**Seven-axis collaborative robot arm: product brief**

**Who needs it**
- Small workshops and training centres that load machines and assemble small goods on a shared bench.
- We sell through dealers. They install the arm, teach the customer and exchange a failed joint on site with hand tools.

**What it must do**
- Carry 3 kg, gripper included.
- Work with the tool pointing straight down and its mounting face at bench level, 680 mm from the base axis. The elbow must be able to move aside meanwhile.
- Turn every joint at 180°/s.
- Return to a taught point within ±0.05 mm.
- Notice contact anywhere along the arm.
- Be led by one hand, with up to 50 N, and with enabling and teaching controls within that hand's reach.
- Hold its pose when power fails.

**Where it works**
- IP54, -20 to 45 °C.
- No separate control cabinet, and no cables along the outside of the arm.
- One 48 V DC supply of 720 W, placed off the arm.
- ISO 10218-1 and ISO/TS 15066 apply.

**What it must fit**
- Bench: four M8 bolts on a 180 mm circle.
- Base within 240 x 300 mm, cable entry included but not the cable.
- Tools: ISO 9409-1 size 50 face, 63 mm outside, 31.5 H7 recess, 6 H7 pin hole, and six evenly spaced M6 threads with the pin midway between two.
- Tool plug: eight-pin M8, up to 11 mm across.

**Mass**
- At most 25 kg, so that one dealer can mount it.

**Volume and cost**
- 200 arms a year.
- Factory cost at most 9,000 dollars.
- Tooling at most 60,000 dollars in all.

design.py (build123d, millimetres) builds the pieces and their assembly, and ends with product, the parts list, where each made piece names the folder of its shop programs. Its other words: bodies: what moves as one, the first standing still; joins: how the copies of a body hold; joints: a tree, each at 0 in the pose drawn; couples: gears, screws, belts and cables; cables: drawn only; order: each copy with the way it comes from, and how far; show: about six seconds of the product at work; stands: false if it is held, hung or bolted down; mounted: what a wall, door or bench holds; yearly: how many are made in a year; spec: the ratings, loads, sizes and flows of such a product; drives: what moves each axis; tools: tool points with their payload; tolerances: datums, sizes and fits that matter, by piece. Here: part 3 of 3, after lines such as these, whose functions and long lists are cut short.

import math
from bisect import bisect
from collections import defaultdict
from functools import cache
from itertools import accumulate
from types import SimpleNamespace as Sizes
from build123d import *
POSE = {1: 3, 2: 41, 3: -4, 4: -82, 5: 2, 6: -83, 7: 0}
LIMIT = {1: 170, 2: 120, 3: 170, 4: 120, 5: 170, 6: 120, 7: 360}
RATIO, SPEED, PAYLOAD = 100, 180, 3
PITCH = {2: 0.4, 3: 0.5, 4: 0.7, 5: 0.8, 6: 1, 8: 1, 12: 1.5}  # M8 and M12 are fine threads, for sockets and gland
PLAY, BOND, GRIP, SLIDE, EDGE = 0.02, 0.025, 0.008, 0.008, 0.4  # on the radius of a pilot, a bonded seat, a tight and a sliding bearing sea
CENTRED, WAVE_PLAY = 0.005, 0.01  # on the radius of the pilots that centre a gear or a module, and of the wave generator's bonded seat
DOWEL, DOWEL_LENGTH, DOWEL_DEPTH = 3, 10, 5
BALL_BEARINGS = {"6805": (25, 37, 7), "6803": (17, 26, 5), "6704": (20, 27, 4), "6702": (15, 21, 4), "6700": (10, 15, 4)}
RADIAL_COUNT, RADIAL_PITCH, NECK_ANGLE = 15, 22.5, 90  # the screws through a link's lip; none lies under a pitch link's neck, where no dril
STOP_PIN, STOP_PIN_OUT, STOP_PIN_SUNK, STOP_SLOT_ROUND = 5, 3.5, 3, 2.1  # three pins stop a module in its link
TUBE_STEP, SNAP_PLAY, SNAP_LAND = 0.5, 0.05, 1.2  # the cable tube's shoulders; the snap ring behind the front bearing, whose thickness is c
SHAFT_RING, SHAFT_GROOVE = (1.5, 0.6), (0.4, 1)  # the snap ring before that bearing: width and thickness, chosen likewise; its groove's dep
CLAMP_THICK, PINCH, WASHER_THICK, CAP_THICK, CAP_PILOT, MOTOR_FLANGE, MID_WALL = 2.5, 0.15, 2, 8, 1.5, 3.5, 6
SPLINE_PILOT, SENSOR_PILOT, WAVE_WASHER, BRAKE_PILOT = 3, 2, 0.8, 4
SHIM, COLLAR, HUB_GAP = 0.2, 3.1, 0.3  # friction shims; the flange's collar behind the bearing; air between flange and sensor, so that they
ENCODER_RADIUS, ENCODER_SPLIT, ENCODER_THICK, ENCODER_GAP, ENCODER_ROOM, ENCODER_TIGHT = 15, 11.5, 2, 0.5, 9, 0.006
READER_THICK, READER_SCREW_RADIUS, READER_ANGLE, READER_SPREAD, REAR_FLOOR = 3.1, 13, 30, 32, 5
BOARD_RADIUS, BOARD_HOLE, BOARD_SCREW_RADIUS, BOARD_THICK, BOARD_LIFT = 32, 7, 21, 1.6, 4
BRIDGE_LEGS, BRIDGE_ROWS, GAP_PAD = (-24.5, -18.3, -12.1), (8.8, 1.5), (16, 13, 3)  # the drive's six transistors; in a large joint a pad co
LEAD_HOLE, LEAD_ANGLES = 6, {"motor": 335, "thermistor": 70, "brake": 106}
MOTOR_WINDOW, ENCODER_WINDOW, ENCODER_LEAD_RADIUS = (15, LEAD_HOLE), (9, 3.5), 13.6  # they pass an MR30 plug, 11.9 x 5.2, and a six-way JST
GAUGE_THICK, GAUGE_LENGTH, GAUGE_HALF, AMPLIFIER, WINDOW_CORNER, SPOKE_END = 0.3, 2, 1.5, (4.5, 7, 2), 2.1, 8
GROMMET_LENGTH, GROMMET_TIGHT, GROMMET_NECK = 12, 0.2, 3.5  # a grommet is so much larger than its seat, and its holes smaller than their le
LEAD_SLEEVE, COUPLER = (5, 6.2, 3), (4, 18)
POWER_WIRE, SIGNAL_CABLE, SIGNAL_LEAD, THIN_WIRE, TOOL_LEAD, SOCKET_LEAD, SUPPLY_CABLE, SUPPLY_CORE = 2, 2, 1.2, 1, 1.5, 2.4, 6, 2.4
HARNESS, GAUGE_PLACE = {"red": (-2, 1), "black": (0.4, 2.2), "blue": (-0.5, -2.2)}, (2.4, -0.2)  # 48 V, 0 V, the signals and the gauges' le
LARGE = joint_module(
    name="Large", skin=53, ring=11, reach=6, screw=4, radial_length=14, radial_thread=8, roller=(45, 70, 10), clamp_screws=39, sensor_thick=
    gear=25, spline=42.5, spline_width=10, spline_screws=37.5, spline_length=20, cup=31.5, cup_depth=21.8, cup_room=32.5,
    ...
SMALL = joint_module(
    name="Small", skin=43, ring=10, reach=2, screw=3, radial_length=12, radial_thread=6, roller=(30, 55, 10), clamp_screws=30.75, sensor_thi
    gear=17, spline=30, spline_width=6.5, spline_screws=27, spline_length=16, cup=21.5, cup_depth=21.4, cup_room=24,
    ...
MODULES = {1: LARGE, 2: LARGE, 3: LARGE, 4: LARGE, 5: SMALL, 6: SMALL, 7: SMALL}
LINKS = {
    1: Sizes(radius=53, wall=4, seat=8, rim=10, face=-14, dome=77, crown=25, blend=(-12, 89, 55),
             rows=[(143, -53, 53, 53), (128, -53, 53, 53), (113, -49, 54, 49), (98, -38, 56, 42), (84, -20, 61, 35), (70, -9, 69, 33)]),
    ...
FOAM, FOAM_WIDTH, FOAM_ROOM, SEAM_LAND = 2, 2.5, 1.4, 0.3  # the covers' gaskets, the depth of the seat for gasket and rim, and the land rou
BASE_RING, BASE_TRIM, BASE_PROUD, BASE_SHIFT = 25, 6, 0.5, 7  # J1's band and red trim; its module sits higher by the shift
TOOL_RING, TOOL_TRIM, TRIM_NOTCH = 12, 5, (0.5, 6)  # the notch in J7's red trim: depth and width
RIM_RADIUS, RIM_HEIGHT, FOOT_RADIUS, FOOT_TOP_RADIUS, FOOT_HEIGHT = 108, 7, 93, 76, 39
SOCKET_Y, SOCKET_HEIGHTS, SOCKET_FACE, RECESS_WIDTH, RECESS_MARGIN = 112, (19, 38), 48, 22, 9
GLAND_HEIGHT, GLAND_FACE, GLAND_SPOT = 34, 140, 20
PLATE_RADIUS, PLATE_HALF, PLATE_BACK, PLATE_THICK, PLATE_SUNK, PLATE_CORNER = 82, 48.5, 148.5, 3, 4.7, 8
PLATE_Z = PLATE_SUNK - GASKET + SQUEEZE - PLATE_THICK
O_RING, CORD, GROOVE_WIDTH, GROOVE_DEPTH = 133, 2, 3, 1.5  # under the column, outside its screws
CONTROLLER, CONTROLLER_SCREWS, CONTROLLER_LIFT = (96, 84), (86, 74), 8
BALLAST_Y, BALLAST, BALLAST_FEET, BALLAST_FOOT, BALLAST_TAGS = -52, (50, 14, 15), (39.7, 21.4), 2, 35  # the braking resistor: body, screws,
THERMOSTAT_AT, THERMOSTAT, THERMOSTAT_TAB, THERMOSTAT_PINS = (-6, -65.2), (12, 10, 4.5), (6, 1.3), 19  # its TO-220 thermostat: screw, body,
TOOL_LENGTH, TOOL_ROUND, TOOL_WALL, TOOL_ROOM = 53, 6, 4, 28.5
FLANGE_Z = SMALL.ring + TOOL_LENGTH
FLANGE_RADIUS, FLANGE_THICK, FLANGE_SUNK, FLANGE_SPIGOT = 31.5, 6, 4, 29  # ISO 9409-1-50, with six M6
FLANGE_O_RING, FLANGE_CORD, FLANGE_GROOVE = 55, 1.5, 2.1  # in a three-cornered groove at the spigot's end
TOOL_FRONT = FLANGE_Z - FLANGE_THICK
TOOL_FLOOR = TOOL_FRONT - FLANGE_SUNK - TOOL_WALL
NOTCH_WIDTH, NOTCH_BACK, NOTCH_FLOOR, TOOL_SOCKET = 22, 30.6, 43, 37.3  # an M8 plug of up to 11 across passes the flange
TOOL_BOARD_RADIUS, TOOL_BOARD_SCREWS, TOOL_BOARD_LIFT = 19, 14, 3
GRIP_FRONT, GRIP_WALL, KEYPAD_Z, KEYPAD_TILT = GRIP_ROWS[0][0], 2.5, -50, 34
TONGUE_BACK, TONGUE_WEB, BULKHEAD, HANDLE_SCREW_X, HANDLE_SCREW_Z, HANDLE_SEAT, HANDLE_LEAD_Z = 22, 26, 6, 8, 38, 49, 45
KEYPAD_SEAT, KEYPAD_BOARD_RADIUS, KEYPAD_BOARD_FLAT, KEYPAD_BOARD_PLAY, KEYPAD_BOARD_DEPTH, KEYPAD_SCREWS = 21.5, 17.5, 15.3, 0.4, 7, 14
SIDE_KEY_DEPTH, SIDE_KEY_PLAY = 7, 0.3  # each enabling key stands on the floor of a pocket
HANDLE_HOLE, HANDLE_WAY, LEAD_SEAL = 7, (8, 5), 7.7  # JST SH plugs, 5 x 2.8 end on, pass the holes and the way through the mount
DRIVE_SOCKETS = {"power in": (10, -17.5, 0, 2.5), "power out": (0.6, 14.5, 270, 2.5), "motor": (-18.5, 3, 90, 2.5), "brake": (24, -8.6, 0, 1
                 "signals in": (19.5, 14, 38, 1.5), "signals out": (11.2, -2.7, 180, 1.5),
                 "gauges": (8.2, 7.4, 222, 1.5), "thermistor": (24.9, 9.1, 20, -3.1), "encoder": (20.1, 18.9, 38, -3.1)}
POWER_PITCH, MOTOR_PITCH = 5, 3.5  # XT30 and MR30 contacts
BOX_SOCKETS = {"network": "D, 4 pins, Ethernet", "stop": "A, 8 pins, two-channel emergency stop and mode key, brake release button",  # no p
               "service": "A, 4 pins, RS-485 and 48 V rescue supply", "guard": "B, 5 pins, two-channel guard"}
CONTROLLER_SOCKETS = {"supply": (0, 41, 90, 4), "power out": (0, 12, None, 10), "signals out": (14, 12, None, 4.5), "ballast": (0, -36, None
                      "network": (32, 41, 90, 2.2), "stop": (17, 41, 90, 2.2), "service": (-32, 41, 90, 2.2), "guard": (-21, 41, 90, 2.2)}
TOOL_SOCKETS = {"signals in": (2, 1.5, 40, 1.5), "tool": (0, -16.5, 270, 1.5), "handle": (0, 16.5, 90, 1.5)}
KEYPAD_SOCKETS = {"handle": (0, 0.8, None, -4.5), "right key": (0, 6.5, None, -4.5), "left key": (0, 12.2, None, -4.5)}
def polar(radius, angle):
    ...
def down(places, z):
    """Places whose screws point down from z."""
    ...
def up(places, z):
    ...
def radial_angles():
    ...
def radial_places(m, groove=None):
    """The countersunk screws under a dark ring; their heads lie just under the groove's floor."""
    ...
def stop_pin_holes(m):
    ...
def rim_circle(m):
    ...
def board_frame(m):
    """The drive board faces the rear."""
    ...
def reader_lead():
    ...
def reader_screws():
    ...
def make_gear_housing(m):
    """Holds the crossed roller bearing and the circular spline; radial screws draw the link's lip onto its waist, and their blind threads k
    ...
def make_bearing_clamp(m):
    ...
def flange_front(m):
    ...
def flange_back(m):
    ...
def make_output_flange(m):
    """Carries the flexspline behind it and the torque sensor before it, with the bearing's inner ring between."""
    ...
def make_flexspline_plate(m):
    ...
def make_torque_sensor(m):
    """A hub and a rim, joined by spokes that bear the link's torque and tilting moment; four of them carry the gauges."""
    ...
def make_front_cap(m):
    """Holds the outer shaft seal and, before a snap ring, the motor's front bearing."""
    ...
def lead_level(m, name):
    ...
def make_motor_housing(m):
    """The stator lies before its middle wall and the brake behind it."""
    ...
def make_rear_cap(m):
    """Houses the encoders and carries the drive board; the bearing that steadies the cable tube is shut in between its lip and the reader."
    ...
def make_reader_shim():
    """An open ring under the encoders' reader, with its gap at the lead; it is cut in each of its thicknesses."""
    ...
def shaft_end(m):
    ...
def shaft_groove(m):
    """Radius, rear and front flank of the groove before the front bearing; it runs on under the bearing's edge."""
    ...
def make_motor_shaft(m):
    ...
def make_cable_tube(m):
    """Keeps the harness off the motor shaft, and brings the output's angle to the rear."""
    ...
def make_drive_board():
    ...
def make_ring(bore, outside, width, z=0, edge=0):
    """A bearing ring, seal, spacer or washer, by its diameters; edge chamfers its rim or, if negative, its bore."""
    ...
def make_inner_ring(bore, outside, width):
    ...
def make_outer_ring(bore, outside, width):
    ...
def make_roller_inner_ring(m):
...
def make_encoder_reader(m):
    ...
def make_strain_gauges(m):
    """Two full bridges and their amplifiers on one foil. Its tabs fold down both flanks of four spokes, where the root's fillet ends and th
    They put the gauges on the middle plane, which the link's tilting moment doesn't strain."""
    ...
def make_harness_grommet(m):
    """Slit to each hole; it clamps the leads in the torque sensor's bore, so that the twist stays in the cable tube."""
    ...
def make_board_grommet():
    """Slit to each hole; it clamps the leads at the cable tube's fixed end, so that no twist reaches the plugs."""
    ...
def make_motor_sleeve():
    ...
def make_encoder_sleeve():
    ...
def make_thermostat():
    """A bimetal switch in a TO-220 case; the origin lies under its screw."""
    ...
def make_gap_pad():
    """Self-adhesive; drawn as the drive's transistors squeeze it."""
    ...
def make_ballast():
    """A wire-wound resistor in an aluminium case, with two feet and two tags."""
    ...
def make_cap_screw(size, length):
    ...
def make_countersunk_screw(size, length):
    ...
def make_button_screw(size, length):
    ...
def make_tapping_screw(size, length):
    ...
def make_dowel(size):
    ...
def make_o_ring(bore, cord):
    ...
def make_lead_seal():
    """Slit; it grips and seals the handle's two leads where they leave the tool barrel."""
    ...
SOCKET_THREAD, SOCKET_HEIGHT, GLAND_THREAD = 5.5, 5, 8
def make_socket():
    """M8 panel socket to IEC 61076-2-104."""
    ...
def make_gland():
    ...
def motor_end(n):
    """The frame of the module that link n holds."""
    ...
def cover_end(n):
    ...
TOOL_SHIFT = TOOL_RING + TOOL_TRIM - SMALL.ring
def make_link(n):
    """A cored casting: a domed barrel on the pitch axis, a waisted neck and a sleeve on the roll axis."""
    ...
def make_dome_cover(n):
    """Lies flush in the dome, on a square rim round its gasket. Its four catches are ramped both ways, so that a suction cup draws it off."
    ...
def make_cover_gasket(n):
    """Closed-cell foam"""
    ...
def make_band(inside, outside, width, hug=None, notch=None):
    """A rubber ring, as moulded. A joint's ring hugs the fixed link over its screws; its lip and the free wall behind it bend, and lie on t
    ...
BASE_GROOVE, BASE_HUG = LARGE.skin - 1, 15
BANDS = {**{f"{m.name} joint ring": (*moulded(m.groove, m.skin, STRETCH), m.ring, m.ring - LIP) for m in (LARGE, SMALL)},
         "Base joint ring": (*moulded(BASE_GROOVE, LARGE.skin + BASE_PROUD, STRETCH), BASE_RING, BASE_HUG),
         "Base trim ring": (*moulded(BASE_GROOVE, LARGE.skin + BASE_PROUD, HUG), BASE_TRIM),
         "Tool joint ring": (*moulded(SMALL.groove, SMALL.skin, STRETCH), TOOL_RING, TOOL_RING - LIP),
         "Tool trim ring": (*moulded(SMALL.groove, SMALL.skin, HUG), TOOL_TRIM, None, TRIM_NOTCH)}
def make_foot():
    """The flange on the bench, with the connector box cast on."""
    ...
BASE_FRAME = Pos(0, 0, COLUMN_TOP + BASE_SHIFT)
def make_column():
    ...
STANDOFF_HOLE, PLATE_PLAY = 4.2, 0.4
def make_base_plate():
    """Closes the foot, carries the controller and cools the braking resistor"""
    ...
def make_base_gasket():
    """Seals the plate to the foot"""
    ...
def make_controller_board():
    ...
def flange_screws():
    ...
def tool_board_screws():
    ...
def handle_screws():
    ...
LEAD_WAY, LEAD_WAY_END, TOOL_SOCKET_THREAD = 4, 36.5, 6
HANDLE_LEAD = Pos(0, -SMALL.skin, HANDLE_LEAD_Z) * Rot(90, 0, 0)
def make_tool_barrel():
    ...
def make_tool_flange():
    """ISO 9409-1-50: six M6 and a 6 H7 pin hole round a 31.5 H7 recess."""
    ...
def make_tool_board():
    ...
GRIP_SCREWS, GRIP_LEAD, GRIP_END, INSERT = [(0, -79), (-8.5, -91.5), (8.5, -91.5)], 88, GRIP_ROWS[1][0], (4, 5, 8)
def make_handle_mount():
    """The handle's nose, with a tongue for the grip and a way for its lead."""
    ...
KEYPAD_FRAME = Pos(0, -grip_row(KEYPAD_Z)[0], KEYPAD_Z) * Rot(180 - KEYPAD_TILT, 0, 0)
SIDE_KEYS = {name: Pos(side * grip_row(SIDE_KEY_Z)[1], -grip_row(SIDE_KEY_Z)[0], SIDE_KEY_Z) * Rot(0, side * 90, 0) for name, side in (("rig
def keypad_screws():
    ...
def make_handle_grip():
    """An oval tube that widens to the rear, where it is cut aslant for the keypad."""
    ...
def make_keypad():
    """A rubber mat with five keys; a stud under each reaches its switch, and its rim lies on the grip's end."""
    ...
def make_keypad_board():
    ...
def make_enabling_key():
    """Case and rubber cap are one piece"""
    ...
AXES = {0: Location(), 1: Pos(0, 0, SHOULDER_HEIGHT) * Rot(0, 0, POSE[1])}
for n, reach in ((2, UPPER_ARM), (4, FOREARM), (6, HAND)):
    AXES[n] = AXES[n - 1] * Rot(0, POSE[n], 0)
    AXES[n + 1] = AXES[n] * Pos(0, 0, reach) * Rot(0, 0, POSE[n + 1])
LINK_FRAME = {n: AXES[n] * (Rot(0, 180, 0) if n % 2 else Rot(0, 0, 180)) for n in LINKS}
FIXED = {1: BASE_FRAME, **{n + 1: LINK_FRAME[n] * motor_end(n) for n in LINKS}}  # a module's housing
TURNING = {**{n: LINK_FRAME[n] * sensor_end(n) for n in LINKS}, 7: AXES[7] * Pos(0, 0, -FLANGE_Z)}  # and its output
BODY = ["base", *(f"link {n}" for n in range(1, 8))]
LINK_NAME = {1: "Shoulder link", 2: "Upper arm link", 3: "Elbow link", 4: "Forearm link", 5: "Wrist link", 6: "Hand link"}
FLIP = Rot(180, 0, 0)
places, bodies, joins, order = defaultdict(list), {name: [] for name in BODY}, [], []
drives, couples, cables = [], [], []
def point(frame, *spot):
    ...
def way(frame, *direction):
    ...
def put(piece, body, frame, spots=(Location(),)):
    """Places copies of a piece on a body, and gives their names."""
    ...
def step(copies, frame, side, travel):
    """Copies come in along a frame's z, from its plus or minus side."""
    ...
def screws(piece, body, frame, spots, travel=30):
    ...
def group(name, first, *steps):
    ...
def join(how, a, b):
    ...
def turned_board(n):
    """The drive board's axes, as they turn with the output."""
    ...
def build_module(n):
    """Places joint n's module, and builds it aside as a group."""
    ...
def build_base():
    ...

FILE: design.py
def build_tool_end():
    t, body = TURNING[7], BODY[7]
    board_z, barrel, seal = TOOL_FLOOR - TOOL_BOARD_LIFT, put("Tool barrel", body, t), screws("Handle lead seal", body, t, [HANDLE_LEAD * Pos(0, 0, -0.5)], 10)
    join("press", seal["put"], barrel)
    return group("tool end", barrel, seal, screws("Tool socket", body, t, [Pos(0, TOOL_SOCKET, NOTCH_FLOOR)]),
                 step(put("Flange O-ring", body, t, [Pos(0, 0, TOOL_FRONT - FLANGE_SUNK + 0.3 * FLANGE_GROOVE)]), t, 1, 10), step(put("Tool flange", body, t), t, 1, 10),
                 screws("Cap screw M4x10", body, t, up(flange_screws(), TOOL_FLOOR), 55), step(put("Tool board spacer", body, t, down(tool_board_screws(), board_z)), t, -1, 45),
                 step(put("Tool board", body, t, [Pos(0, 0, board_z) * FLIP]), t, -1, 45), screws("Cap screw M3x8", body, t, up(tool_board_screws(), board_z - BOARD_THICK), 50))


def fit_handle():
    t, body, pad = TURNING[7], BODY[7], TURNING[7] * KEYPAD_FRAME
    mount, grip, keypad = put("Handle mount", body, t), put("Handle grip", body, t), put("Keypad", body, pad)
    keys = [screws("Enabling key", body, t, [frame], 15) for frame in SIDE_KEYS.values()]
    inserts = screws("Handle insert", body, t, up(GRIP_SCREWS, TONGUE_BACK), 12)
    join("press", inserts["put"], mount)  # they are melted in
    join("glue", keypad + [key["put"][0] for key in keys], grip)
    return [step(group("handle mount", mount, inserts), t * handle_screws()[0], 1, 30), screws("Cap screw M4x16", body, t, handle_screws(), 77),
            {"put": grip, "path": [way(t, 0, 0, TONGUE_BACK - GRIP_FRONT - 1), way(t, 0, -40, 0)]}, screws("Cap screw M4x12", body, t, up(GRIP_SCREWS, TONGUE_BACK - BULKHEAD), 95),
            *keys, step(put("Keypad board", body, pad, [Pos(0, 0, -KEYPAD_BOARD_DEPTH)]), pad, 1, 15),
            screws("Tapping screw 2.2x6.5", body, pad, down(keypad_screws(), BOARD_THICK - KEYPAD_BOARD_DEPTH)), step(keypad, pad, 1, 10)]


def rings(n):
    """Joint n's rings, each with the level at which it begins."""
    if n == 1:
        return [("Base trim ring", -BASE_SHIFT), ("Base joint ring", BASE_TRIM - BASE_SHIFT)]
    return [("Tool trim ring", -TOOL_SHIFT), ("Tool joint ring", TOOL_TRIM - TOOL_SHIFT)] if n == 7 else [(f"{MODULES[n].name} joint ring", 0)]


def radial_screw(n, angle, spot):
    """A screw through the lip at joint n. The one under the turning link's neck comes in along the barrel, and the joint is turned to tighten it."""
    m = MODULES[n]
    screw = screws(f"Countersunk screw M{m.screw}x{m.radial_length}", BODY[n - 1], FIXED[n], [spot], 16)
    if n % 2 or abs(math.remainder(angle + NECK_ANGLE + POSE[n], 360)) > RADIAL_PITCH / 2:
        return screw
    return {"put": screw["put"], "path": [way(FIXED[n] * spot, 0, 0, m.radial_length + 4), way(FIXED[n], 0, 0, -60)]}


# Each module is screwed to the link that it drives, and the two are set into the link before them, down to the stop pins.
# A module's zero is taught on the bench, from its close stop pin to its dowel, so it holds in any link; the dots show it from outside.
# All screws in metal take thread lock, and grease is packed into each gear before its input goes in.
# A module's waist and its link's bore go together degreased and dry, and the radial screws are tightened crosswise in two rounds.
# Torques in N m: flexspline screws M4 4.4 and M3 2; hub and circular spline screws M4 3.2 and M3 1.8; radial screws M4 3.2; other M3 1.4, M4 2.5, M5 6; in the handle 0.6.
# A rubber ring is not opened: it waits on the link's sleeve until the screws are in, and is then stretched into its groove
line, covers = [{"put": build_base()}], []
for n, m in MODULES.items():
    link = put(LINK_NAME[n], BODY[n], LINK_FRAME[n]) if n in LINKS else build_tool_end()
    dowel = put("Dowel", BODY[n], TURNING[n], [Pos(m.rim_screws, 0, m.sensor_front + DOWEL_DEPTH - DOWEL_LENGTH)])
    join("press", dowel, link if n in LINKS else ["Tool barrel-1"])
    module = build_module(n)
    pins = [screws("Stop pin", BODY[n - 1], FIXED[n], [hole * Pos(0, 0, STOP_PIN_OUT - DOWEL_LENGTH)], 12) for hole in stop_pin_holes(m)]
    join("press", [pin["put"][0] for pin in pins], [f"{m.name} gear housing-{len(places[f'{m.name} gear housing'])}"])
    limb = group(f"J{n} limb", link, step(dowel, TURNING[n], -1, 40), step(module, TURNING[n], -1, 40),
                 screws(f"Cap screw M3x{m.rim_length}", BODY[n], TURNING[n], up(rim_circle(m), m.sensor_back), 60), *pins)
    line.append(step(limb, FIXED[n], 1, 140))
    line += [radial_screw(n, angle, spot) for angle, spot in zip(radial_angles(), radial_places(m, BASE_GROOVE if n == 1 else None))]
    line += [{"put": put(piece, BODY[n - 1], FIXED[n], [Pos(0, 0, z)]), "in_place": "opened"} for piece, z in rings(n)]
    if n in LINKS:
        size, seat = "Large" if LINKS[n].radius == LARGE.skin else "Small", LINK_FRAME[n] * cover_end(n)
        gasket, cover = put(f"{size} cover gasket", BODY[n], seat, [Pos(0, 0, -(FOAM + FOAM_ROOM) / 2)]), put(f"{size} dome cover", BODY[n], seat)
        join("snap", cover, link)
        covers += [step(gasket, seat, 1, 15), step(cover, seat, 1, 20)]
order += line + fit_handle() + covers


# ================================================================ cables but for the supply's end
BEND = 3.3  # a lead's bending radius, in diameters
# A module leaves the bench with its harness through its tube. The harness is plugged to the next module before that goes into its link,
# and the spare length is drawn back through the dome into a loop. A lead of many cores is one line
# Between a tube's two grommets the harness has no jacket: single cores of 0.05 alloy strands in FEP (48 V and 0 V: 1.5 mm2) lie loosely, with 3 mm to spare for the twist.
# An XT30 plug passes the large tube but not the small one: behind J5 and J6 each power wire parts at a coupler, a pin on 48 V and a socket on 0 V.
ABREAST, ROUND_EDGE, LOOP_LIFT, OVER_GROMMET = {"red": -2.2, "black": 0, "blue": 2.2}, 31.6, 17, 4.2
COUPLER_AT = {"red": 0.3, "black": 0.7}  # staggered along a straight, so that the two lie in line
SUPPLY_BEND, SUPPLY_END = (0, 186, GLAND_HEIGHT), (62, 222, 27)


def lead(d, colour, *stretches):
    """A cable along straight lines with round bends; each stretch is a body, a frame and corners in that frame."""
    corners = [(body, (frame * Pos(*spot)).position) for body, frame, *spots in stretches for spot in spots]
    ways = [(b - a).normalized() for (_, a), (_, b) in zip(corners, corners[1:])]
    marks = [(*corners[0], ways[0])]
    for (body, corner), before, after in zip(corners[1:], ways, ways[1:]):
        half, radius = math.radians(before.get_angle(after)) / 2, BEND * d
        if half < 0.02:
            marks.append((body, corner, before))
            continue
        reach, crown = radius * math.tan(half), (after - before).normalized() * (radius / math.cos(half) - radius)
        marks += [(body, corner - before * reach, before), *([(body, corner + crown, (before + after).normalized())] if half > 0.4 else []), (body, corner + after * reach, after)]
    marks.append((*corners[-1], ways[-1]))
    cables.append({"d": d, "finish": f"{colour} {'rubber' if d == SUPPLY_CABLE else 'plastic'}", "through": [[body, [round(v, 3) for v in spot], [round(v, 5) for v in heading]] for body, spot, heading in marks]})


def mouth(sockets, name, board_z, side=-1):
    """A socket's mouth in its carrier's coordinates; side is -1 where the board faces down."""
    x, y, _, height = sockets[name]
    return x, side * y, board_z + side * (BOARD_THICK + height)


def contact(name, side=0, ahead=0, sockets=DRIVE_SOCKETS):
    """A point before a socket's mouth and to its left, in the board's coordinates."""
    x, y, facing, height = sockets[name]
    return tuple((Pos(x, y, BOARD_THICK + height) * Rot(0, 0, facing) * Pos(ahead, side)).position)


def to_edge(name, side=0, radius=ROUND_EDGE):
    """Where a lead that runs straight out of its plug reaches that radius."""
    start, heading = Vector(contact(name, side)[:2]), Vector(polar(1, DRIVE_SOCKETS[name][2]))
    return contact(name, side, math.sqrt(radius ** 2 - start.cross(heading).Z ** 2) - start.dot(heading))


def raised(spot, lift):
    return *spot[:2], spot[2] + lift


def plug_of(colour, end):
    """The socket and the contact at which a wire of the harness ends."""
    return (f"signals {end}", 0) if colour == "blue" else (f"power {end}", POWER_PITCH / 2 * (1 if (colour == "red") == (end == "in") else -1))


def into_drive(n, colour):
    """The harness's last corners: in a barrel it comes round the board's edge, in a neck from behind."""
    m, socket = MODULES[n], plug_of(colour, "in")
    edge = to_edge(*socket, ROUND_EDGE + 1.2 * (colour == "blue"))
    if n % 2:
        return BODY[n - 1], FIXED[n] * board_frame(m), raised(edge, 14), edge, contact(*socket)
    turn = raised(edge, -12.5)
    return BODY[n - 1], FIXED[n] * board_frame(m), (m.can + 10, turn[1], turn[2] - (4 if m is LARGE else 11)), turn, edge, contact(*socket)


def loop(radius, start, end, level):
    """Corners of a slack loop round z."""
    return [(*polar(radius, angle), level) for angle in range(start, end, 60 if end > start else -60)]


def wire_base():
    o, board_z = Location(), PLATE_Z + CONTROLLER_LIFT
    _, y, z = mouth(CONTROLLER_SOCKETS, "supply", board_z, 1)
    lead(SUPPLY_CABLE, "black", ("base", o, SUPPLY_END, SUPPLY_BEND, (0, GLAND_FACE, GLAND_HEIGHT), (0, SOCKET_Y + 8, GLAND_HEIGHT)))
    for colour, x in (("red", -2.54), ("black", 2.54)):
        lead(SUPPLY_CORE, colour, ("base", o, (x / 2, SOCKET_Y + 8, GLAND_HEIGHT), (x, SOCKET_Y - 10, GLAND_HEIGHT), (x, y + 25, z), (x, y, z)))
    for name, height in zip(BOX_SOCKETS, 2 * SOCKET_HEIGHTS):
        x, y, z = mouth(CONTROLLER_SOCKETS, name, board_z, 1)
        lead(SOCKET_LEAD, "grey", ("base", o, (math.copysign(SOCKET_FACE - SOCKET_THREAD, x), SOCKET_Y, height), (x, SOCKET_Y, height), (x, y + 22, z), (x, y, z)))
    x, y, z = mouth(CONTROLLER_SOCKETS, "ballast", board_z, 1)
    for side in (-1, 1):
        tag, top = (side * BALLAST_TAGS, BALLAST_Y, PLATE_Z + PLATE_THICK + BALLAST[2] / 2), z + 5.2
        lead(TOOL_LEAD, "white", ("base", o, (x + side * 2, y, z), (x + side * 2, y, top), (tag[0], y, top), (*tag[:2], top), raised(tag, 1.2)))
    x, y, z = mouth(CONTROLLER_SOCKETS, "thermostat", board_z, 1)
    for side in (-1, 1):
        pin, top = (THERMOSTAT_AT[0] + THERMOSTAT_PINS, THERMOSTAT_AT[1] + side * POWER_PITCH / 2, PLATE_Z + PLATE_THICK + THERMOSTAT[2] / 2), z + 7
        lead(THIN_WIRE, "yellow", ("base", o, (x - side * 0.6, y, z), (x - side * 0.6, y, top), (pin[0] + 5 - side, pin[1], top), (pin[0] + 5 - side, *pin[1:]), pin))
    for colour, shift in ABREAST.items():
        name, side = plug_of(colour, "out")
        x, y, z = mouth(CONTROLLER_SOCKETS, name, board_z, 1)
        level = FOOT_HEIGHT + 5 + shift
        lead(POWER_WIRE, colour, ("base", o, (x + side, y, z), (x + side, y, level - 6), *loop(40, 150, 390, level)), into_drive(1, colour))


def wire_module(n):
    """The leads of motor, thermistor, brake, encoders and gauges; then the harness, from this drive through the cable tube to the next."""
    m, a, b, still, moving = MODULES[n], FIXED[n], TURNING[n], BODY[n - 1], BODY[n]
    board = a * board_frame(m)
    for name, d, pitch, colours in (("motor", m.phase_wire, MOTOR_PITCH, ("brown", "black", "grey")), ("thermistor", THIN_WIRE, 1, ("white",)), ("brake", THIN_WIRE, 1.25, ("red", "black"))):
        z, start, flank = lead_level(m, name), m.brake if name == "brake" else m.stator - 2, m.can + BEND * d + 0.8
        for i, colour in enumerate(colours):
            row = i - (len(colours) - 1) / 2
            edge, y = to_edge(name, row * pitch, ROUND_EDGE + (-0.4 if name == "motor" else 0.6)), -row * (d + 0.05)
            lead(d, colour, (still, a * Rot(0, 0, LEAD_ANGLES[name]), (start, y, z), (flank, y, z), *([(flank, y, m.floor_back + 12)] if m is LARGE else [])),
                 (still, board, raised(edge, -(BEND + 1.8) * d), edge, contact(name, row * pitch)))
    gap = -BOARD_LIFT / 2  # the encoders' lead runs out under the board, and turns back into its socket at the edge
    lead(SIGNAL_LEAD, "grey", (still, a, (*reader_lead(), m.reader_z), (*reader_lead(), m.board_z - gap)),
         (still, board, (*contact("encoder", 9.8, 4.4)[:2], gap), contact("encoder", 0, 4.4), contact("encoder")))

    turned = turned_board(n)
    rear, front, clear = (m.board_z - z for z in (m.floor_back, flange_front(m), m.sensor_front))
    amplifier = m.sensor_front + AMPLIFIER[2] + SIGNAL_LEAD / 2
    lead(SIGNAL_LEAD, "white", (still, board, contact("gauges"), (*GAUGE_PLACE, contact("gauges")[2]), (*GAUGE_PLACE, rear - 6)),
         (moving, turned, (*GAUGE_PLACE, front), (*GAUGE_PLACE, clear - 5)), (moving, b, (m.hub - 1.2, 0, amplifier)))
    for colour, spot in HARNESS.items():
        start = contact(*plug_of(colour, "out"))
        rise = [contact("signals out", 0, 1.4), (*spot, start[2] + OVER_GROMMET)] if colour == "blue" else [(*spot, start[2])]
        tube = (still, board, start, *rise, (*spot, rear - 6)), (moving, turned, (*spot, front))
        if n == 7 and colour == "blue":
            lead(SIGNAL_CABLE, colour, *tube, (moving, turned, (*spot, clear - 4)), *into_tool_board())
        elif n < 7:
            k, shift = LINKS[n], ABREAST[colour]
            bend = (moving, turned, (*spot, clear - LOOP_LIFT - shift))
            if n % 2:
                neck = [(0, k.blend[1] / 2 - 4 - 2 * shift, k.radius + 14)]
            else:
                level = k.face - m.ring + m.sensor_front + LOOP_LIFT + shift
                neck = [(x, y, z) for x, z, y in loop(m.skin / 2 + 4, 70, -260, level)] + [(-shift, level + 2, k.radius + 4)]
            lead(POWER_WIRE, colour, *tube, bend, (moving, LINK_FRAME[n], *neck), into_drive(n + 1, colour))
            if m is SMALL and colour != "blue":
                ends = (bend, (moving, LINK_FRAME[n], neck[0])) if n % 2 else ((moving, LINK_FRAME[n], neck[-1]), into_drive(n + 1, colour))
                couple_wire(n, colour, *(Vector(point(frame, *corner)) for _, frame, corner, *_ in ends))


def couple_wire(n, colour, start, end):
    """A coupler on a straight of a power wire; it is laid in through link n's sleeve, before the module that closes that end."""
    frame, place = LINK_FRAME[n], Location(Plane(start + (end - start) * COUPLER_AT[colour], z_dir=end - start))
    to_sleeve = Vector(point(frame, 0, 0, LINKS[n].rows[1][0])) - place.position
    limb = next(entry["steps"] for entry in order if entry.get("group") == f"J{n} limb")
    limb.insert(1, {"put": put("Power coupler", BODY[n], place), "path": [point(Location(), *to_sleeve), way(frame, 0, 0, 80)]})


def into_tool_board():
    """A third of a turn round the tool barrel's room, and into the socket."""
    t, board = TURNING[7], TURNING[7] * Pos(0, 0, TOOL_FLOOR - TOOL_BOARD_LIFT) * FLIP
    return (BODY[7], t, *loop(TOOL_ROOM - 3, 80, -10, SMALL.sensor_front + 4)), (BODY[7], board, contact("signals in", 0, 23, TOOL_SOCKETS), contact("signals in", 0, 0, TOOL_SOCKETS))


def wire_tool_end():
    t, body, board_z, pad = TURNING[7], BODY[7], TOOL_FLOOR - TOOL_BOARD_LIFT, TURNING[7] * KEYPAD_FRAME
    _, y, z = mouth(TOOL_SOCKETS, "tool", board_z)
    low = SMALL.sensor_front + LEAD_WAY / 2
    lead(TOOL_LEAD, "grey", (body, t, (0, TOOL_SOCKET, NOTCH_FLOOR - SOCKET_THREAD), (0, TOOL_SOCKET - 3, low), (0, TOOL_ROOM - 2, low), (0, y + 3.5, z), (0, y, z)))
    _, y, z = mouth(TOOL_SOCKETS, "handle", board_z)
    _, lead_y, under = mouth(KEYPAD_SOCKETS, "handle", -KEYPAD_BOARD_DEPTH, 1)
    for colour, x in (("grey", -0.8), ("black", 0.8)):
        lead(TOOL_LEAD, colour, (body, t, (x, y, z), (x, y - 4, z), (x, 1 - TOOL_ROOM, HANDLE_LEAD_Z), (x, -GRIP_LEAD, HANDLE_LEAD_Z), (x, -GRIP_LEAD, 0)),
             (body, pad, (x, lead_y, under - 6), (x, lead_y, under)))
    for name, frame in SIDE_KEYS.items():
        x, y, _ = mouth(KEYPAD_SOCKETS, name, -KEYPAD_BOARD_DEPTH, 1)
        for colour, side, across in (("grey", -1.2, 2), ("black", 1.2, -2)):  # channels A and B, each to its own four pins
            drop = 6 if across * frame.position.X > 0 else 8.5  # the lead to the far pins passes behind the other
            lead(SIGNAL_LEAD, colour, (body, t * frame, (0, side, -SIDE_KEY_DEPTH), (0, side, -SIDE_KEY_DEPTH - 8)), (body, pad, (x + across, y, under - drop), (x + across, y, under)))


wire_base()
for n in MODULES:
    wire_module(n)
wire_tool_end()


def copies(piece, shape):
    return [place * shape for place in places[piece]]


if __name__ == "__main__":
    assembly = Compound(children=[
        *copies("Base plate", make_base_plate()),  # Base plate
        *copies("Clinch standoff", make_ring(3, STANDOFF_HOLE, CONTROLLER_LIFT)),  # Clinch standoff

        *copies("Controller board", make_controller_board()),  # Controller board
        *copies("Braking resistor", make_ballast()),  # Braking resistor
        *copies("Resistor thermostat", make_thermostat()),  # Resistor thermostat
        *copies("Foot", make_foot()),  # Foot
        *copies("Column O-ring", make_o_ring(O_RING, CORD)),  # Column O-ring
        *copies("Column", make_column()),  # Column
        *copies("Network socket", make_socket()),  # Network socket
        *copies("Stop socket", make_socket()),  # Stop socket
        *copies("Service socket", make_socket()),  # Service socket
        *copies("Guard socket", make_socket()),  # Guard socket
        *copies("Cable gland", make_gland()),  # Cable gland
        *copies("Base gasket", make_base_gasket()),  # Base gasket
        *copies("Shoulder link", make_link(1)),  # Shoulder link
        *copies("Dowel", make_dowel(DOWEL)),  # Dowel
        *copies("Stop pin", make_dowel(STOP_PIN)),  # Stop pin
        *copies("Board grommet", make_board_grommet()),  # Board grommet
        *copies("Gap pad", make_gap_pad()),  # Gap pad
        *copies("Lead sleeve", make_ring(*LEAD_SLEEVE)),  # Lead sleeve
        *copies("Motor lead sleeve", make_motor_sleeve()),  # Motor lead sleeve
        *copies("Encoder sleeve", make_encoder_sleeve()),  # Encoder sleeve
        *copies("Reader shim", make_reader_shim()),  # Reader shim
        *copies("Power coupler", make_ring(POWER_WIRE, *COUPLER, -COUPLER[1] / 2)),  # Power coupler
        *copies("Drive board spacer", make_ring(3.2, 5.5, BOARD_LIFT)),  # Drive board spacer
        *copies("Drive board", make_drive_board()),  # Drive board
        *copies("Base trim ring", make_band(*BANDS["Base trim ring"])),  # Base trim ring
        *copies("Base joint ring", make_band(*BANDS["Base joint ring"])),  # Base joint ring
        *copies("Large cover gasket", make_cover_gasket(1)),  # Large cover gasket
        *copies("Large dome cover", make_dome_cover(1)),  # Large dome cover
        *copies("Upper arm link", make_link(2)),  # Upper arm link
        *copies("Large joint ring", make_band(*BANDS["Large joint ring"])),  # Large joint ring
        *copies("Elbow link", make_link(3)),  # Elbow link
        *copies("Forearm link", make_link(4)),  # Forearm link
        *copies("Wrist link", make_link(5)),  # Wrist link
        *copies("Small joint ring", make_band(*BANDS["Small joint ring"])),  # Small joint ring
        *copies("Small cover gasket", make_cover_gasket(5)),  # Small cover gasket
        *copies("Small dome cover", make_dome_cover(5)),  # Small dome cover
        *copies("Hand link", make_link(6)),  # Hand link
        *copies("Tool barrel", make_tool_barrel()),  # Tool barrel
        *copies("Handle lead seal", make_lead_seal()),  # Handle lead seal
        *copies("Tool socket", make_socket()),  # Tool socket
        *copies("Flange O-ring", make_o_ring(FLANGE_O_RING, FLANGE_CORD)),  # Flange O-ring
        *copies("Tool flange", make_tool_flange()),  # Tool flange
        *copies("Tool board spacer", make_ring(3.2, 5.5, TOOL_BOARD_LIFT)),  # Tool board spacer
        *copies("Tool board", make_tool_board()),  # Tool board
        *copies("Tool trim ring", make_band(*BANDS["Tool trim ring"])),  # Tool trim ring
        *copies("Tool joint ring", make_band(*BANDS["Tool joint ring"])),  # Tool joint ring
        *copies("Handle mount", make_handle_mount()),  # Handle mount
        *copies("Handle grip", make_handle_grip()),  # Handle grip
        *copies("Keypad", make_keypad()),  # Keypad
        *copies("Enabling key", make_enabling_key()),  # Enabling key
        *copies("Handle insert", make_ring(*INSERT, -INSERT[2])),  # Handle insert
        *copies("Keypad board", make_keypad_board()),  # Keypad board
        *copies("Large output flange", make_output_flange(LARGE)),  # Large output flange
        *copies("Large cable tube", make_cable_tube(LARGE)),  # Large cable tube
        *copies("Large flexspline", make_flexspline(LARGE)),  # Large flexspline
        *copies("Large flexspline shim", make_flexspline_shim(LARGE)),  # Large flexspline shim
        *copies("Large flexspline plate", make_flexspline_plate(LARGE)),  # Large flexspline plate
        *copies("Large hub shim", make_hub_shim(LARGE)),  # Large hub shim
        *copies("Large front cap", make_front_cap(LARGE)),  # Large front cap
        *copies("Large shaft seal", make_ring(*LARGE.seal)),  # Large shaft seal
        *copies("Large motor shaft", make_motor_shaft(LARGE)),  # Large motor shaft
        *copies("Large motor rotor", make_rotor(LARGE)),  # Large motor rotor
        *copies("Large wave generator", make_wave_generator(LARGE)),  # Large wave generator
        *copies("Large motor housing", make_motor_housing(LARGE)),  # Large motor housing
        *copies("Large motor stator", make_stator(LARGE)),  # Large motor stator
        *copies("Large motor winding", make_winding(LARGE)),  # Large motor winding
        *copies("Large wave washer", make_wave_washer(LARGE)),  # Large wave washer
        *copies("Large rear cap", make_rear_cap(LARGE)),  # Large rear cap
        *copies("Large encoder reader", make_encoder_reader(LARGE)),  # Large encoder reader
        *copies("Large gear housing", make_gear_housing(LARGE)),  # Large gear housing
        *copies("Large torque sensor", make_torque_sensor(LARGE)),  # Large torque sensor
        *copies("Large strain gauges", make_strain_gauges(LARGE)),  # Large strain gauges
        *copies("Large crossed roller bearing inner ring", make_roller_inner_ring(LARGE)),  # Large crossed roller bearing inner ring
        *copies("Large crossed roller bearing outer ring", make_roller_outer_ring(LARGE)),  # Large crossed roller bearing outer ring
        *copies("Large brake disc", make_brake_disc(LARGE)),  # Large brake disc
        *copies("Large motor encoder ring", make_motor_encoder_ring(LARGE)),  # Large motor encoder ring
        *copies("Large output encoder ring", make_output_encoder_ring(LARGE)),  # Large output encoder ring
        *copies("Large bearing clamp", make_bearing_clamp(LARGE)),  # Large bearing clamp
        *copies("Large circular spline", make_circular_spline(LARGE)),  # Large circular spline
        *copies("Large brake body", make_brake_body(LARGE)),  # Large brake body
        *copies("Large brake hub", make_brake_hub(LARGE)),  # Large brake hub
        *copies("Large ring shim", make_ring(*ring_shim(LARGE))),  # Large ring shim
        *copies("Large tube seal", make_ring(*LARGE.tube_seal)),  # Large tube seal
        *copies("Large snap ring", make_snap_ring(LARGE)),  # Large snap ring
        *copies("Large shaft ring", make_shaft_ring(LARGE)),  # Large shaft ring
        *copies("Large harness grommet", make_harness_grommet(LARGE)),  # Large harness grommet
        *copies("Small output flange", make_output_flange(SMALL)),  # Small output flange
        *copies("Small cable tube", make_cable_tube(SMALL)),  # Small cable tube
        *copies("Small flexspline", make_flexspline(SMALL)),  # Small flexspline
        *copies("Small flexspline shim", make_flexspline_shim(SMALL)),  # Small flexspline shim
        *copies("Small flexspline plate", make_flexspline_plate(SMALL)),  # Small flexspline plate
        *copies("Small hub shim", make_hub_shim(SMALL)),  # Small hub shim
        *copies("Small front cap", make_front_cap(SMALL)),  # Small front cap
        *copies("Small shaft seal", make_ring(*SMALL.seal)),  # Small shaft seal
        *copies("Small motor shaft", make_motor_shaft(SMALL)),  # Small motor shaft
        *copies("Small motor rotor", make_rotor(SMALL)),  # Small motor rotor
        *copies("Small wave generator", make_wave_generator(SMALL)),  # Small wave generator
        *copies("Small motor housing", make_motor_housing(SMALL)),  # Small motor housing
        *copies("Small motor stator", make_stator(SMALL)),  # Small motor stator
        *copies("Small motor winding", make_winding(SMALL)),  # Small motor winding
        *copies("Small wave washer", make_wave_washer(SMALL)),  # Small wave washer
        *copies("Small rear cap", make_rear_cap(SMALL)),  # Small rear cap
        *copies("Small encoder reader", make_encoder_reader(SMALL)),  # Small encoder reader
        *copies("Small gear housing", make_gear_housing(SMALL)),  # Small gear housing
        *copies("Small torque sensor", make_torque_sensor(SMALL)),  # Small torque sensor
        *copies("Small strain gauges", make_strain_gauges(SMALL)),  # Small strain gauges
        *copies("Small crossed roller bearing inner ring", make_roller_inner_ring(SMALL)),  # Small crossed roller bearing inner ring
        *copies("Small crossed roller bearing outer ring", make_roller_outer_ring(SMALL)),  # Small crossed roller bearing outer ring
        *copies("Small brake disc", make_brake_disc(SMALL)),  # Small brake disc
        *copies("Small motor encoder ring", make_motor_encoder_ring(SMALL)),  # Small motor encoder ring
        *copies("Small output encoder ring", make_output_encoder_ring(SMALL)),  # Small output encoder ring
        *copies("Small bearing clamp", make_bearing_clamp(SMALL)),  # Small bearing clamp
        *copies("Small circular spline", make_circular_spline(SMALL)),  # Small circular spline
        *copies("Small brake body", make_brake_body(SMALL)),  # Small brake body
        *copies("Small brake hub", make_brake_hub(SMALL)),  # Small brake hub
        *copies("Small ring shim", make_ring(*ring_shim(SMALL))),  # Small ring shim
        *copies("Small tube seal", make_ring(*SMALL.tube_seal)),  # Small tube seal
        *copies("Small snap ring", make_snap_ring(SMALL)),  # Small snap ring
        *copies("Small shaft ring", make_shaft_ring(SMALL)),  # Small shaft ring
        *copies("Small harness grommet", make_harness_grommet(SMALL)),  # Small harness grommet
        *copies("Bearing 6704 inner ring", make_inner_ring(*BALL_BEARINGS["6704"])),  # Bearing 6704 inner ring
        *copies("Bearing 6704 outer ring", make_outer_ring(*BALL_BEARINGS["6704"])),  # Bearing 6704 outer ring
        *copies("Bearing 6805 inner ring", make_inner_ring(*BALL_BEARINGS["6805"])),  # Bearing 6805 inner ring
        *copies("Bearing 6805 outer ring", make_outer_ring(*BALL_BEARINGS["6805"])),  # Bearing 6805 outer ring
        *copies("Bearing 6702 inner ring", make_inner_ring(*BALL_BEARINGS["6702"])),  # Bearing 6702 inner ring
        *copies("Bearing 6702 outer ring", make_outer_ring(*BALL_BEARINGS["6702"])),  # Bearing 6702 outer ring
        *copies("Bearing 6803 inner ring", make_inner_ring(*BALL_BEARINGS["6803"])),  # Bearing 6803 inner ring
        *copies("Bearing 6803 outer ring", make_outer_ring(*BALL_BEARINGS["6803"])),  # Bearing 6803 outer ring
        *copies("Bearing 6700 inner ring", make_inner_ring(*BALL_BEARINGS["6700"])),  # Bearing 6700 inner ring
        *copies("Bearing 6700 outer ring", make_outer_ring(*BALL_BEARINGS["6700"])),  # Bearing 6700 outer ring
        *copies("Cap screw M3x8", make_cap_screw(3, 8)),  # Cap screw M3x8
        *copies("Button screw M3x4", make_button_screw(3, 4)),  # Button screw M3x4
        *copies("Button screw M3x5", make_button_screw(3, 5)),  # Button screw M3x5
        *copies("Cap screw M5x16", make_cap_screw(5, 16)),  # Cap screw M5x16
        *copies("Countersunk screw M3x10", make_countersunk_screw(3, 10)),  # Countersunk screw M3x10
        *copies("Cap screw M4x16", make_cap_screw(4, 16)),  # Cap screw M4x16
        *copies("Cap screw M2x8", make_cap_screw(2, 8)),  # Cap screw M2x8
        *copies("Button screw M3x8", make_button_screw(3, 8)),  # Button screw M3x8
        *copies("Cap screw M4x20", make_cap_screw(4, 20)),  # Cap screw M4x20
        *copies("Cap screw M3x25", make_cap_screw(3, 25)),  # Cap screw M3x25
        *copies("Cap screw M3x12", make_cap_screw(3, 12)),  # Cap screw M3x12
        *copies("Cap screw M3x14", make_cap_screw(3, 14)),  # Cap screw M3x14
        *copies("Countersunk screw M4x14", make_countersunk_screw(4, 14)),  # Countersunk screw M4x14
        *copies("Cap screw M3x20", make_cap_screw(3, 20)),  # Cap screw M3x20
        *copies("Cap screw M3x16", make_cap_screw(3, 16)),  # Cap screw M3x16
        *copies("Countersunk screw M3x12", make_countersunk_screw(3, 12)),  # Countersunk screw M3x12
        *copies("Cap screw M4x10", make_cap_screw(4, 10)),  # Cap screw M4x10
        *copies("Cap screw M4x12", make_cap_screw(4, 12)),  # Cap screw M4x12
        *copies("Tapping screw 2.2x6.5", make_tapping_screw(2.2, 6.5)),  # Tapping screw 2.2x6.5
    ])


def made(name, material, finish, folder=None, **more):
    return {name: {"folder": folder or name.lower().replace(" ", "_"), "material": material, "finish": finish, **more}}


def bought(name, unit, material, finish, grams, **more):
    return {name: {"bought": unit, "material": material, "finish": finish, "grams": grams, **more}}


def thread(male, size, start, end):
    return {"male": male, "d": size, "pitch": PITCH[size], "from": start, "to": end}


def module_pieces(m, grams):
    gear = f"strain wave reducer, cup component set {m.gear}, hollow, {'high-torque series, ' * (m is LARGE)}{RATIO} to 1, {m.gear_torque} N m"
    motor = f"frameless torque motor {2 * m.stator} x {m.stack}, bore {2 * m.rotor_bore}, {m.motor_torque} N m, 48 V, with a winding thermistor"
    roller = "crossed roller bearing {} x {} x {}, sealed".format(*m.roller)
    brake = f"spring-applied brake {m.brake_torque} N m, 48 V, hollow, {2 * m.brake} x {m.brake_length}"
    encoder = f"dual magnetic encoder {2 * ENCODER_RADIUS}, tube {2 * m.tube:g}, press-on rings with ground bores, absolute 19 bit, a BiSS line for each track, 3.3 V"
    reader_threads = [thread(False, 2, [x, y, m.reader_z], [x, y, m.reader_z + READER_THICK]) for x, y in reader_screws()]
    pieces = {}
    for piece, material, finish in (("gear housing", "aluminium 6061-T6", "aluminium"), ("bearing clamp", "aluminium 7075-T6", "aluminium"), ("output flange", "aluminium 7075-T6", "aluminium"),
                                    ("flexspline plate", "stainless steel 304", "stainless steel"), ("torque sensor", "aluminium 7075-T6", "aluminium"), ("front cap", "aluminium 6061-T6", "aluminium"),
                                    ("motor housing", "aluminium 6061-T6", "aluminium"), ("rear cap", "aluminium 6061-T6", "aluminium"),
                                    ("motor shaft", "stainless steel 420", "stainless steel"), ("cable tube", "stainless steel 420", "stainless steel")):
        pieces |= made(f"{m.name} {piece}", material, finish)
    for (piece, unit, material, finish), weight in zip((
            ("circular spline", gear, "cast iron", "grey steel"), ("flexspline", gear, "alloy steel", "bright steel"), ("wave generator", gear, "bearing steel", "bright steel"),
            ("motor stator", motor, "laminated silicon steel", "steel"), ("motor winding", motor, "copper, potted", "copper"), ("motor rotor", motor, "steel ring with neodymium magnets", "nickel"),
            ("crossed roller bearing inner ring", roller, "bearing steel", "ground steel"), ("crossed roller bearing outer ring", roller, "bearing steel", "ground steel"),
            ("brake body", brake, "mild steel S235", "zinc steel"), ("brake disc", brake, "steel with linings", "black linings"), ("brake hub", brake, "steel C45", "steel"),
            ("motor encoder ring", encoder, "steel with a magnetic track", "black steel"), ("output encoder ring", encoder, "steel with a magnetic track", "black steel"),
            ("encoder reader", encoder, "glass-epoxy board in a metal case", "green"),
            ("strain gauges", f"two strain gauge full bridges 1000 ohm on foil with amplifiers, 3.3 V, {2 * m.hub + 2:g} across", "polyimide foil", "amber plastic"),
            ("shaft seal", "rotary shaft seal {} x {} x {}".format(*m.seal), "rubber NBR", "black rubber"), ("tube seal", "rotary shaft seal {} x {} x {}".format(*m.tube_seal), "rubber NBR", "black rubber"),
            ("snap ring", "flat snap ring for a {} bore, {} x {}, from a set of 1.1 to 1.45".format(BALL_BEARINGS[m.front_bearing][1], *m.snap_ring), "spring steel", "blackened steel"),
            ("shaft ring", "flat snap ring for a {:g} shaft, {} x {}, from a set of 0.5 to 0.8".format(2 * m.journal, *SHAFT_RING), "spring steel", "blackened steel"),
            ("harness grommet", f"slit silicone four-hole cable insert {2 * m.tube:g} x {GROMMET_LENGTH}", "silicone", "black rubber"),
            ("wave washer", f"wave washer for bearing {m.rear_bearing}, 1.5 high free, {WAVE_WASHER} fitted", "spring steel", "blackened steel"),
            ("ring shim", "shim ring {:g} x {:g} x {}, from a set of 0.1 to 1".format(*ring_shim(m)), "spring steel", "steel"),
            ("flexspline shim", f"diamond-coated friction shim for cup size {m.gear}, {SHIM} thick", "nickel-plated steel", "nickel"),
            ("hub shim", f"diamond-coated friction shim {2 * m.inner + 0.4:g} x {2 * m.hub:g} x {SHIM}", "nickel-plated steel", "nickel")), grams):
        pieces |= bought(f"{m.name} {piece}", unit, material, finish, weight, **({"threads": reader_threads} if piece == "encoder reader" else {}))
    return pieces


def module_tolerances(m):
    """Each piece's seating face and one round seat are its datums. The pilots that centre the gear run true to them, and the faces
    that set the output bearing's pinch, the wave washer's room and the encoders' places are held from the seating face."""
    front, rear, tail = (BALL_BEARINGS[number][1] / 2 for number in (m.front_bearing, m.rear_bearing, m.tube_bearing))
    shoulder, step_radius = m.front_bearing_z + BALL_BEARINGS[m.front_bearing][2], m.tube + TUBE_STEP / 2
    pilot = lambda radius, z, size: {"at": [radius, 0, z], "size": size, "position": 0.03}
    face = lambda radius, z, band=0.03: {"at": [-radius, 0, z], "place": band}
    held = {"gear housing": ((m.outer - 1, m.roller_back), (m.outer, m.roller_back + 3), "H6",
                             [pilot(m.spline + CENTRED, m.spline_front - 1, "H6"), face(m.outer + 1, m.roller_front - PINCH, 0.02), face(m.cup_room + 1, m.spline_front),
                              {"at": [m.body - CENTRED, 0, m.ring], "size": "h6"}]),
            "front cap": ((m.cup + 2, m.spline_back), (front - GRIP, m.front_bearing_z + 3), "H6",
                          [pilot(m.spline + CENTRED, m.spline_back + 1, "H6"), face(front - 1, shoulder), face(m.spline + 0.5, m.cap_back)]),
            "output flange": ((m.hub - 1, m.roller_back - SHIM), (m.inner, m.roller_back + 3), "h6",
                              [pilot(m.boss_bore - CENTRED, m.cup_z - 1, "h6"), face(m.tube + 0.7, flange_back(m))]),
            "motor housing": ((m.stator + 1, m.cap_back), (m.stator + BOND, m.cap_back - 2), None,
                              [{"at": [m.stator, 0, m.brake_back - 2], "size": "H7"}, face(m.brake - 1, m.brake_front), face(rear - 0.7, m.washer_z)]),
            "motor shaft": ((m.journal + 0.7, m.front_bearing_z), (m.journal, m.front_bearing_z + 2), None,
                            [face(m.rear_journal + 0.5, m.wall_front), face(m.shaft_bore + 0.5, shaft_end(m), 0.05), face(m.journal - SHAFT_GROOVE[0] / 2, shaft_groove(m)[2], 0.1)]),
            "cable tube": ((step_radius, flange_back(m)), (m.tube - PLAY, flange_back(m) + 3), None, [face(m.tube + 0.15, shaft_end(m) - ENCODER_GAP, 0.05)]),
            "rear cap": ((m.brake - 1, m.brake_back), (m.stator - PLAY, m.brake_back - 2), "h7", [face(tail + 2, m.floor_front)])}
    return {f"{m.name} {piece}": {"general": "ISO 2768-mK", "datums": [[r, 0, z] for r, z in (base, seat)], "features": [{"at": [seat[0], 0, seat[1]], "size": size}] * bool(size) + features}
            for piece, (base, seat, size, features) in held.items()}


def lip_tolerances():
    """The bores that take the modules are close, so that the radial screws clamp."""
    lips = {"Column": (BASE_FRAME, LARGE), **{LINK_NAME[n]: (motor_end(n), MODULES[n + 1]) for n in LINKS}}
    return {name: {"general": "ISO 2768-mK", "datums": [point(frame, -m.body - 2, 0, m.ring - 0.5), point(frame, -m.body, 0, 0)], "features": [{"at": point(frame, -m.body, 0, 0), "size": "H7"}]}
            for name, (frame, m) in lips.items()}


WHITE, DARK, RED = "white paint", "#3c3f42 rubber", "#b4202c rubber"
pieces = module_pieces(LARGE, (190, 84, 136, 205, 55, 137, 60, 85, 160, 11, 11, 13, 5, 3, 0.8, 3, 1.5, 2, 0.6, 2.2, 0.4, 0.5, 1.3, 0.7))
pieces |= module_pieces(SMALL, (65, 30, 51, 40, 21, 32, 45, 75, 88, 7, 8, 14, 6, 3, 0.6, 2, 1.3, 1.2, 0.4, 1, 0.3, 0.4, 0.6, 0.5))
for name in ("Foot", "Column", *LINK_NAME.values()):
    pieces |= made(name, "aluminium A356", WHITE)
for name in ("Large dome cover", "Small dome cover", "Handle mount", "Handle grip"):
    pieces |= made(name, "PA12", WHITE)
for name in ("Large cover gasket", "Small cover gasket"):
    pieces |= made(name, "foam", "black foam")
for name in BANDS:
    pieces |= made(name, "rubber EPDM", RED if "trim" in name else DARK)
for name in ("Drive board", "Controller board", "Tool board", "Keypad board"):
    pieces |= made(name, "FR4", "green")
pieces |= made("Base plate", "aluminium 5052-H32", "aluminium") | made("Tool barrel", "aluminium 6061-T6", WHITE)
pieces |= made("Tool flange", "aluminium 7075-T6", "anodised aluminium") | made("Keypad", "rubber EPDM", DARK) | made("Base gasket", "rubber EPDM", "black rubber")
for number, weights in (("6805", None), ("6803", None), ("6704", (2, 4)), ("6702", (1.2, 2.4)), ("6700", (0.6, 1.3))):
    for i, ring in enumerate(("inner", "outer")):
        name, unit = f"Bearing {number} {ring} ring", "sealed ball bearing {}, {} x {} x {}".format(number, *BALL_BEARINGS[number])
        pieces |= bought(name, unit, "bearing steel", "ground steel", weights[i]) if weights else {name: {"bought": f"BEARING {number}"}}
for name in places:
    for start, standard in (("Cap screw ", "ISO4762 "), ("Countersunk screw ", "ISO10642 "), ("Button screw ", "ISO7380 "), ("Tapping screw ", "TAPPING ")):
        if name.startswith(start):
            pieces[name] = {"bought": name.replace(start, standard)}
for name, unit in (BOX_SOCKETS | {"tool": "A, 8 pins, 24 V 1 A"}).items():
    pieces |= bought(f"{name.capitalize()} socket", f"circular connector M8 {unit}, panel", "brass, nickel plated", "nickel", 5, threads=[thread(True, 8, [0, 0, 0], [0, 0, -SOCKET_THREAD])])
for name, length in (("Drive board spacer", BOARD_LIFT), ("Tool board spacer", TOOL_BOARD_LIFT)):
    pieces |= bought(name, f"aluminium spacer 3.2 x 5.5 x {length}", "aluminium", "aluminium", 0.2)
pieces |= bought("Lead sleeve", "slit silicone grommet sleeve {} x {} x {}".format(*LEAD_SLEEVE), "silicone", "black rubber", 0.04)
for name, window in (("Motor lead sleeve", MOTOR_WINDOW), ("Encoder sleeve", ENCODER_WINDOW)):
    pieces |= bought(name, "slit oval silicone grommet for a {} x {} slot".format(*window), "silicone", "black rubber", 0.08)
pieces |= bought("Power coupler", "insulated 2 mm bullet connector, pin and socket, crimped, 20 A", "brass, gold plated", "black plastic", 0.6)
pieces |= bought("Resistor thermostat", "bimetal thermostat TO-220, opens at 90 C, 48 V 0.5 A", "PPS with a copper tab", "black plastic", 2)
pieces |= made("Reader shim", "stainless steel 304", "stainless steel")
pieces |= bought("Handle lead seal", f"slit silicone sealing grommet for two leads, {HANDLE_HOLE} mm hole", "silicone", "black rubber", 0.15)
pieces |= {"Column O-ring": {"bought": f"ORING {O_RING}x{CORD}"}, "Flange O-ring": {"bought": f"ORING {FLANGE_O_RING}x{FLANGE_CORD}"}}
pieces |= {"Handle insert": {"bought": f"INSERT M{INSERT[0]}x{INSERT[2]}"}}
pieces |= bought("Enabling key", "three-position enabling switch, oval, two enabling contacts and two break contacts that open in the third position, 24 V 0.1 A", "PA6 with a rubber cap", "black plastic", 5)
pieces |= bought("Board grommet", f"slit silicone four-hole grommet for a {2 * BOARD_HOLE} hole in {BOARD_THICK} sheet", "silicone", "black rubber", 0.7)

pieces |= bought("Gap pad", "thermal gap pad {} x {}, 3.5 thick free, 5 W/m K".format(*GAP_PAD), "silicone", "grey rubber", 2)
pieces |= bought("Braking resistor", "aluminium-housed wire-wound resistor 6.8 ohm 50 W, 500 W for 5 s", "aluminium", "gold", 32)
pieces |= {name: {"bought": f"ISO2338 {size}x{DOWEL_LENGTH}"} for name, size in (("Dowel", DOWEL), ("Stop pin", STOP_PIN))}
pieces |= {"Clinch standoff": {"bought": f"STANDOFF M3x{CONTROLLER_LIFT}"}, "Cable gland": {"bought": "GLAND M12", "finish": "black plastic"}}

product = {
    "name": "Habot seven-axis collaborative robot arm",
    "yearly": 200,
    "pieces": pieces,
    "bodies": bodies,
    "joins": joins,
    "joints": [{"name": f"J{n}", "type": "hinge", "on": BODY[n - 1], "moves": BODY[n], "at": point(FIXED[n], 0, 0, m.roller_back),
                "axis": way(AXES[n], 0, 1 - n % 2, n % 2), "range": [-LIMIT[n] - POSE[n], LIMIT[n] - POSE[n]]} for n, m in MODULES.items()]
    + [{"name": f"J{n} rotor", "type": "hinge", "on": BODY[n - 1], "moves": f"J{n} rotor", "at": point(FIXED[n], 0, 0, m.stack_front),
        "axis": way(AXES[n], 0, 1 - n % 2, n % 2)} for n, m in MODULES.items()],
    "tolerances": module_tolerances(LARGE) | module_tolerances(SMALL) | lip_tolerances(),
    "couples": couples,
    "drives": drives,
    "tools": [{"on": "Tool flange-1", "at": point(TURNING[7], 0, 0, FLANGE_Z), "payload_kg": PAYLOAD}],
    # Rails, all from the 48 V 15 A supply cable; the supply ramps up by itself, and no contact switches it:
    #   48 V 15 A drive bus, through the controller's 15 A fuse, on 1.5 mm2 wires and XT30 plugs from drive to drive. The planner keeps the sum under 720 W.
    #   A chopper holds it under 54 V, which the supply bears, with 430 W in the braking resistor on the base plate. The resistor has a fast 3.5 A fuse of its own,
    #   and a second transistor that its thermostat (thermostat lead) or the monitor opens.
    #   48 V 0.3 A for the tool board, through a 0.5 A fuse and the signal cable, which also carries the RS-485 pair, two torque-off lines, two enabling lines and the brakes' release line;
    #   0 V only in its last length.
    #   12 V 0.3 A and two rails of 3.3 V on the controller: motion processor and network; monitor; two force-guided relays, each of which feeds one torque-off line.
    #   Each of two stop channels runs through the emergency stop (stop socket) and then, as the mode key chooses, through the guard (guard socket) or the enabling keys (handle lead).
    #   Either key enables in its middle position, and either one, pressed right through, opens both channels.
    #   When a channel opens, the processors stop the arm with its motors, close the brakes and drop the relays; a timer drops each relay after 0.7 to 1.1 s whatever they do.
    #   Each relay also needs its own processor's pulses, so one that hangs drops it.
    #   12 V 0.1 A and 3.3 V 0.15 A on each drive, behind a 1 A fuse. Its processor reads the motor's encoder, one gauge bridge and the thermistor, and its monitor
    #   the output's encoder and the other bridge (encoder, gauge and thermistor leads); each sends telegrams with its own check sum to one of the controller's two.
    #   Either torque-off line, or the drive's monitor, takes the supply from the gate drivers and opens the brake's circuit; processors, sensors and the tool stay live.
    #   Each motor hangs on its drive's three-phase bridge (motor lead, MR30 plug, 15 A): large 7.7 A rated and 9.8 A at peak, small 3.4 and 7.8 A.
    #   Each 48 V brake hangs on its drive's fuse and two switches (brake lead), with a clamp that lets it close fast.
    #   The release button (stop socket) drops both relays and lets the brakes be lifted without torque, one at a time from the keypad, and closed again above 10 degrees a second.
    #   If the supply is lost, a 48 V battery on the service socket feeds boards and brakes through a 2 A fuse and a diode.
    #   24 V 0.5 A on the tool board: tool socket; the keypad goes to its inputs, and the enabling keys pass through it (handle lead).
    #   The controller keeps J7's turn in a ferroelectric memory; without power the brake holds the joint there.
    "cables": cables,
    "order": order,
    "show": [{"move": {"J1": -60, "J2": -75, "J3": 4, "J4": 20, "J5": -2, "J6": 5, "J7": 90}, "seconds": 1.6},
             {"move": {"J1": -60, "J2": -90, "J3": 4, "J4": 8, "J5": -2, "J6": 26, "J7": 90}, "seconds": 0.7},
             {"move": {"J1": -10, "J2": -60, "J3": 35, "J4": 20, "J5": -40, "J6": 0, "J7": 0}, "seconds": 1.1},
             {"move": {"J1": 115, "J2": -90, "J3": 4, "J4": 8, "J5": -2, "J6": 26, "J7": -120}, "seconds": 1.5},
             {"move": {f"J{n}": 0 for n in MODULES}, "seconds": 1.6}],
    "stands": False,
    "mounted": ["Foot-1"],
    "spec": {"grams": 22000, "volts": 48, "watts": 720, "ip": 54, "celsius": [-20, 45], "mates": [["Tool flange-1", "PCD 50"], ["Foot-1", "PCD 180"]]},
}
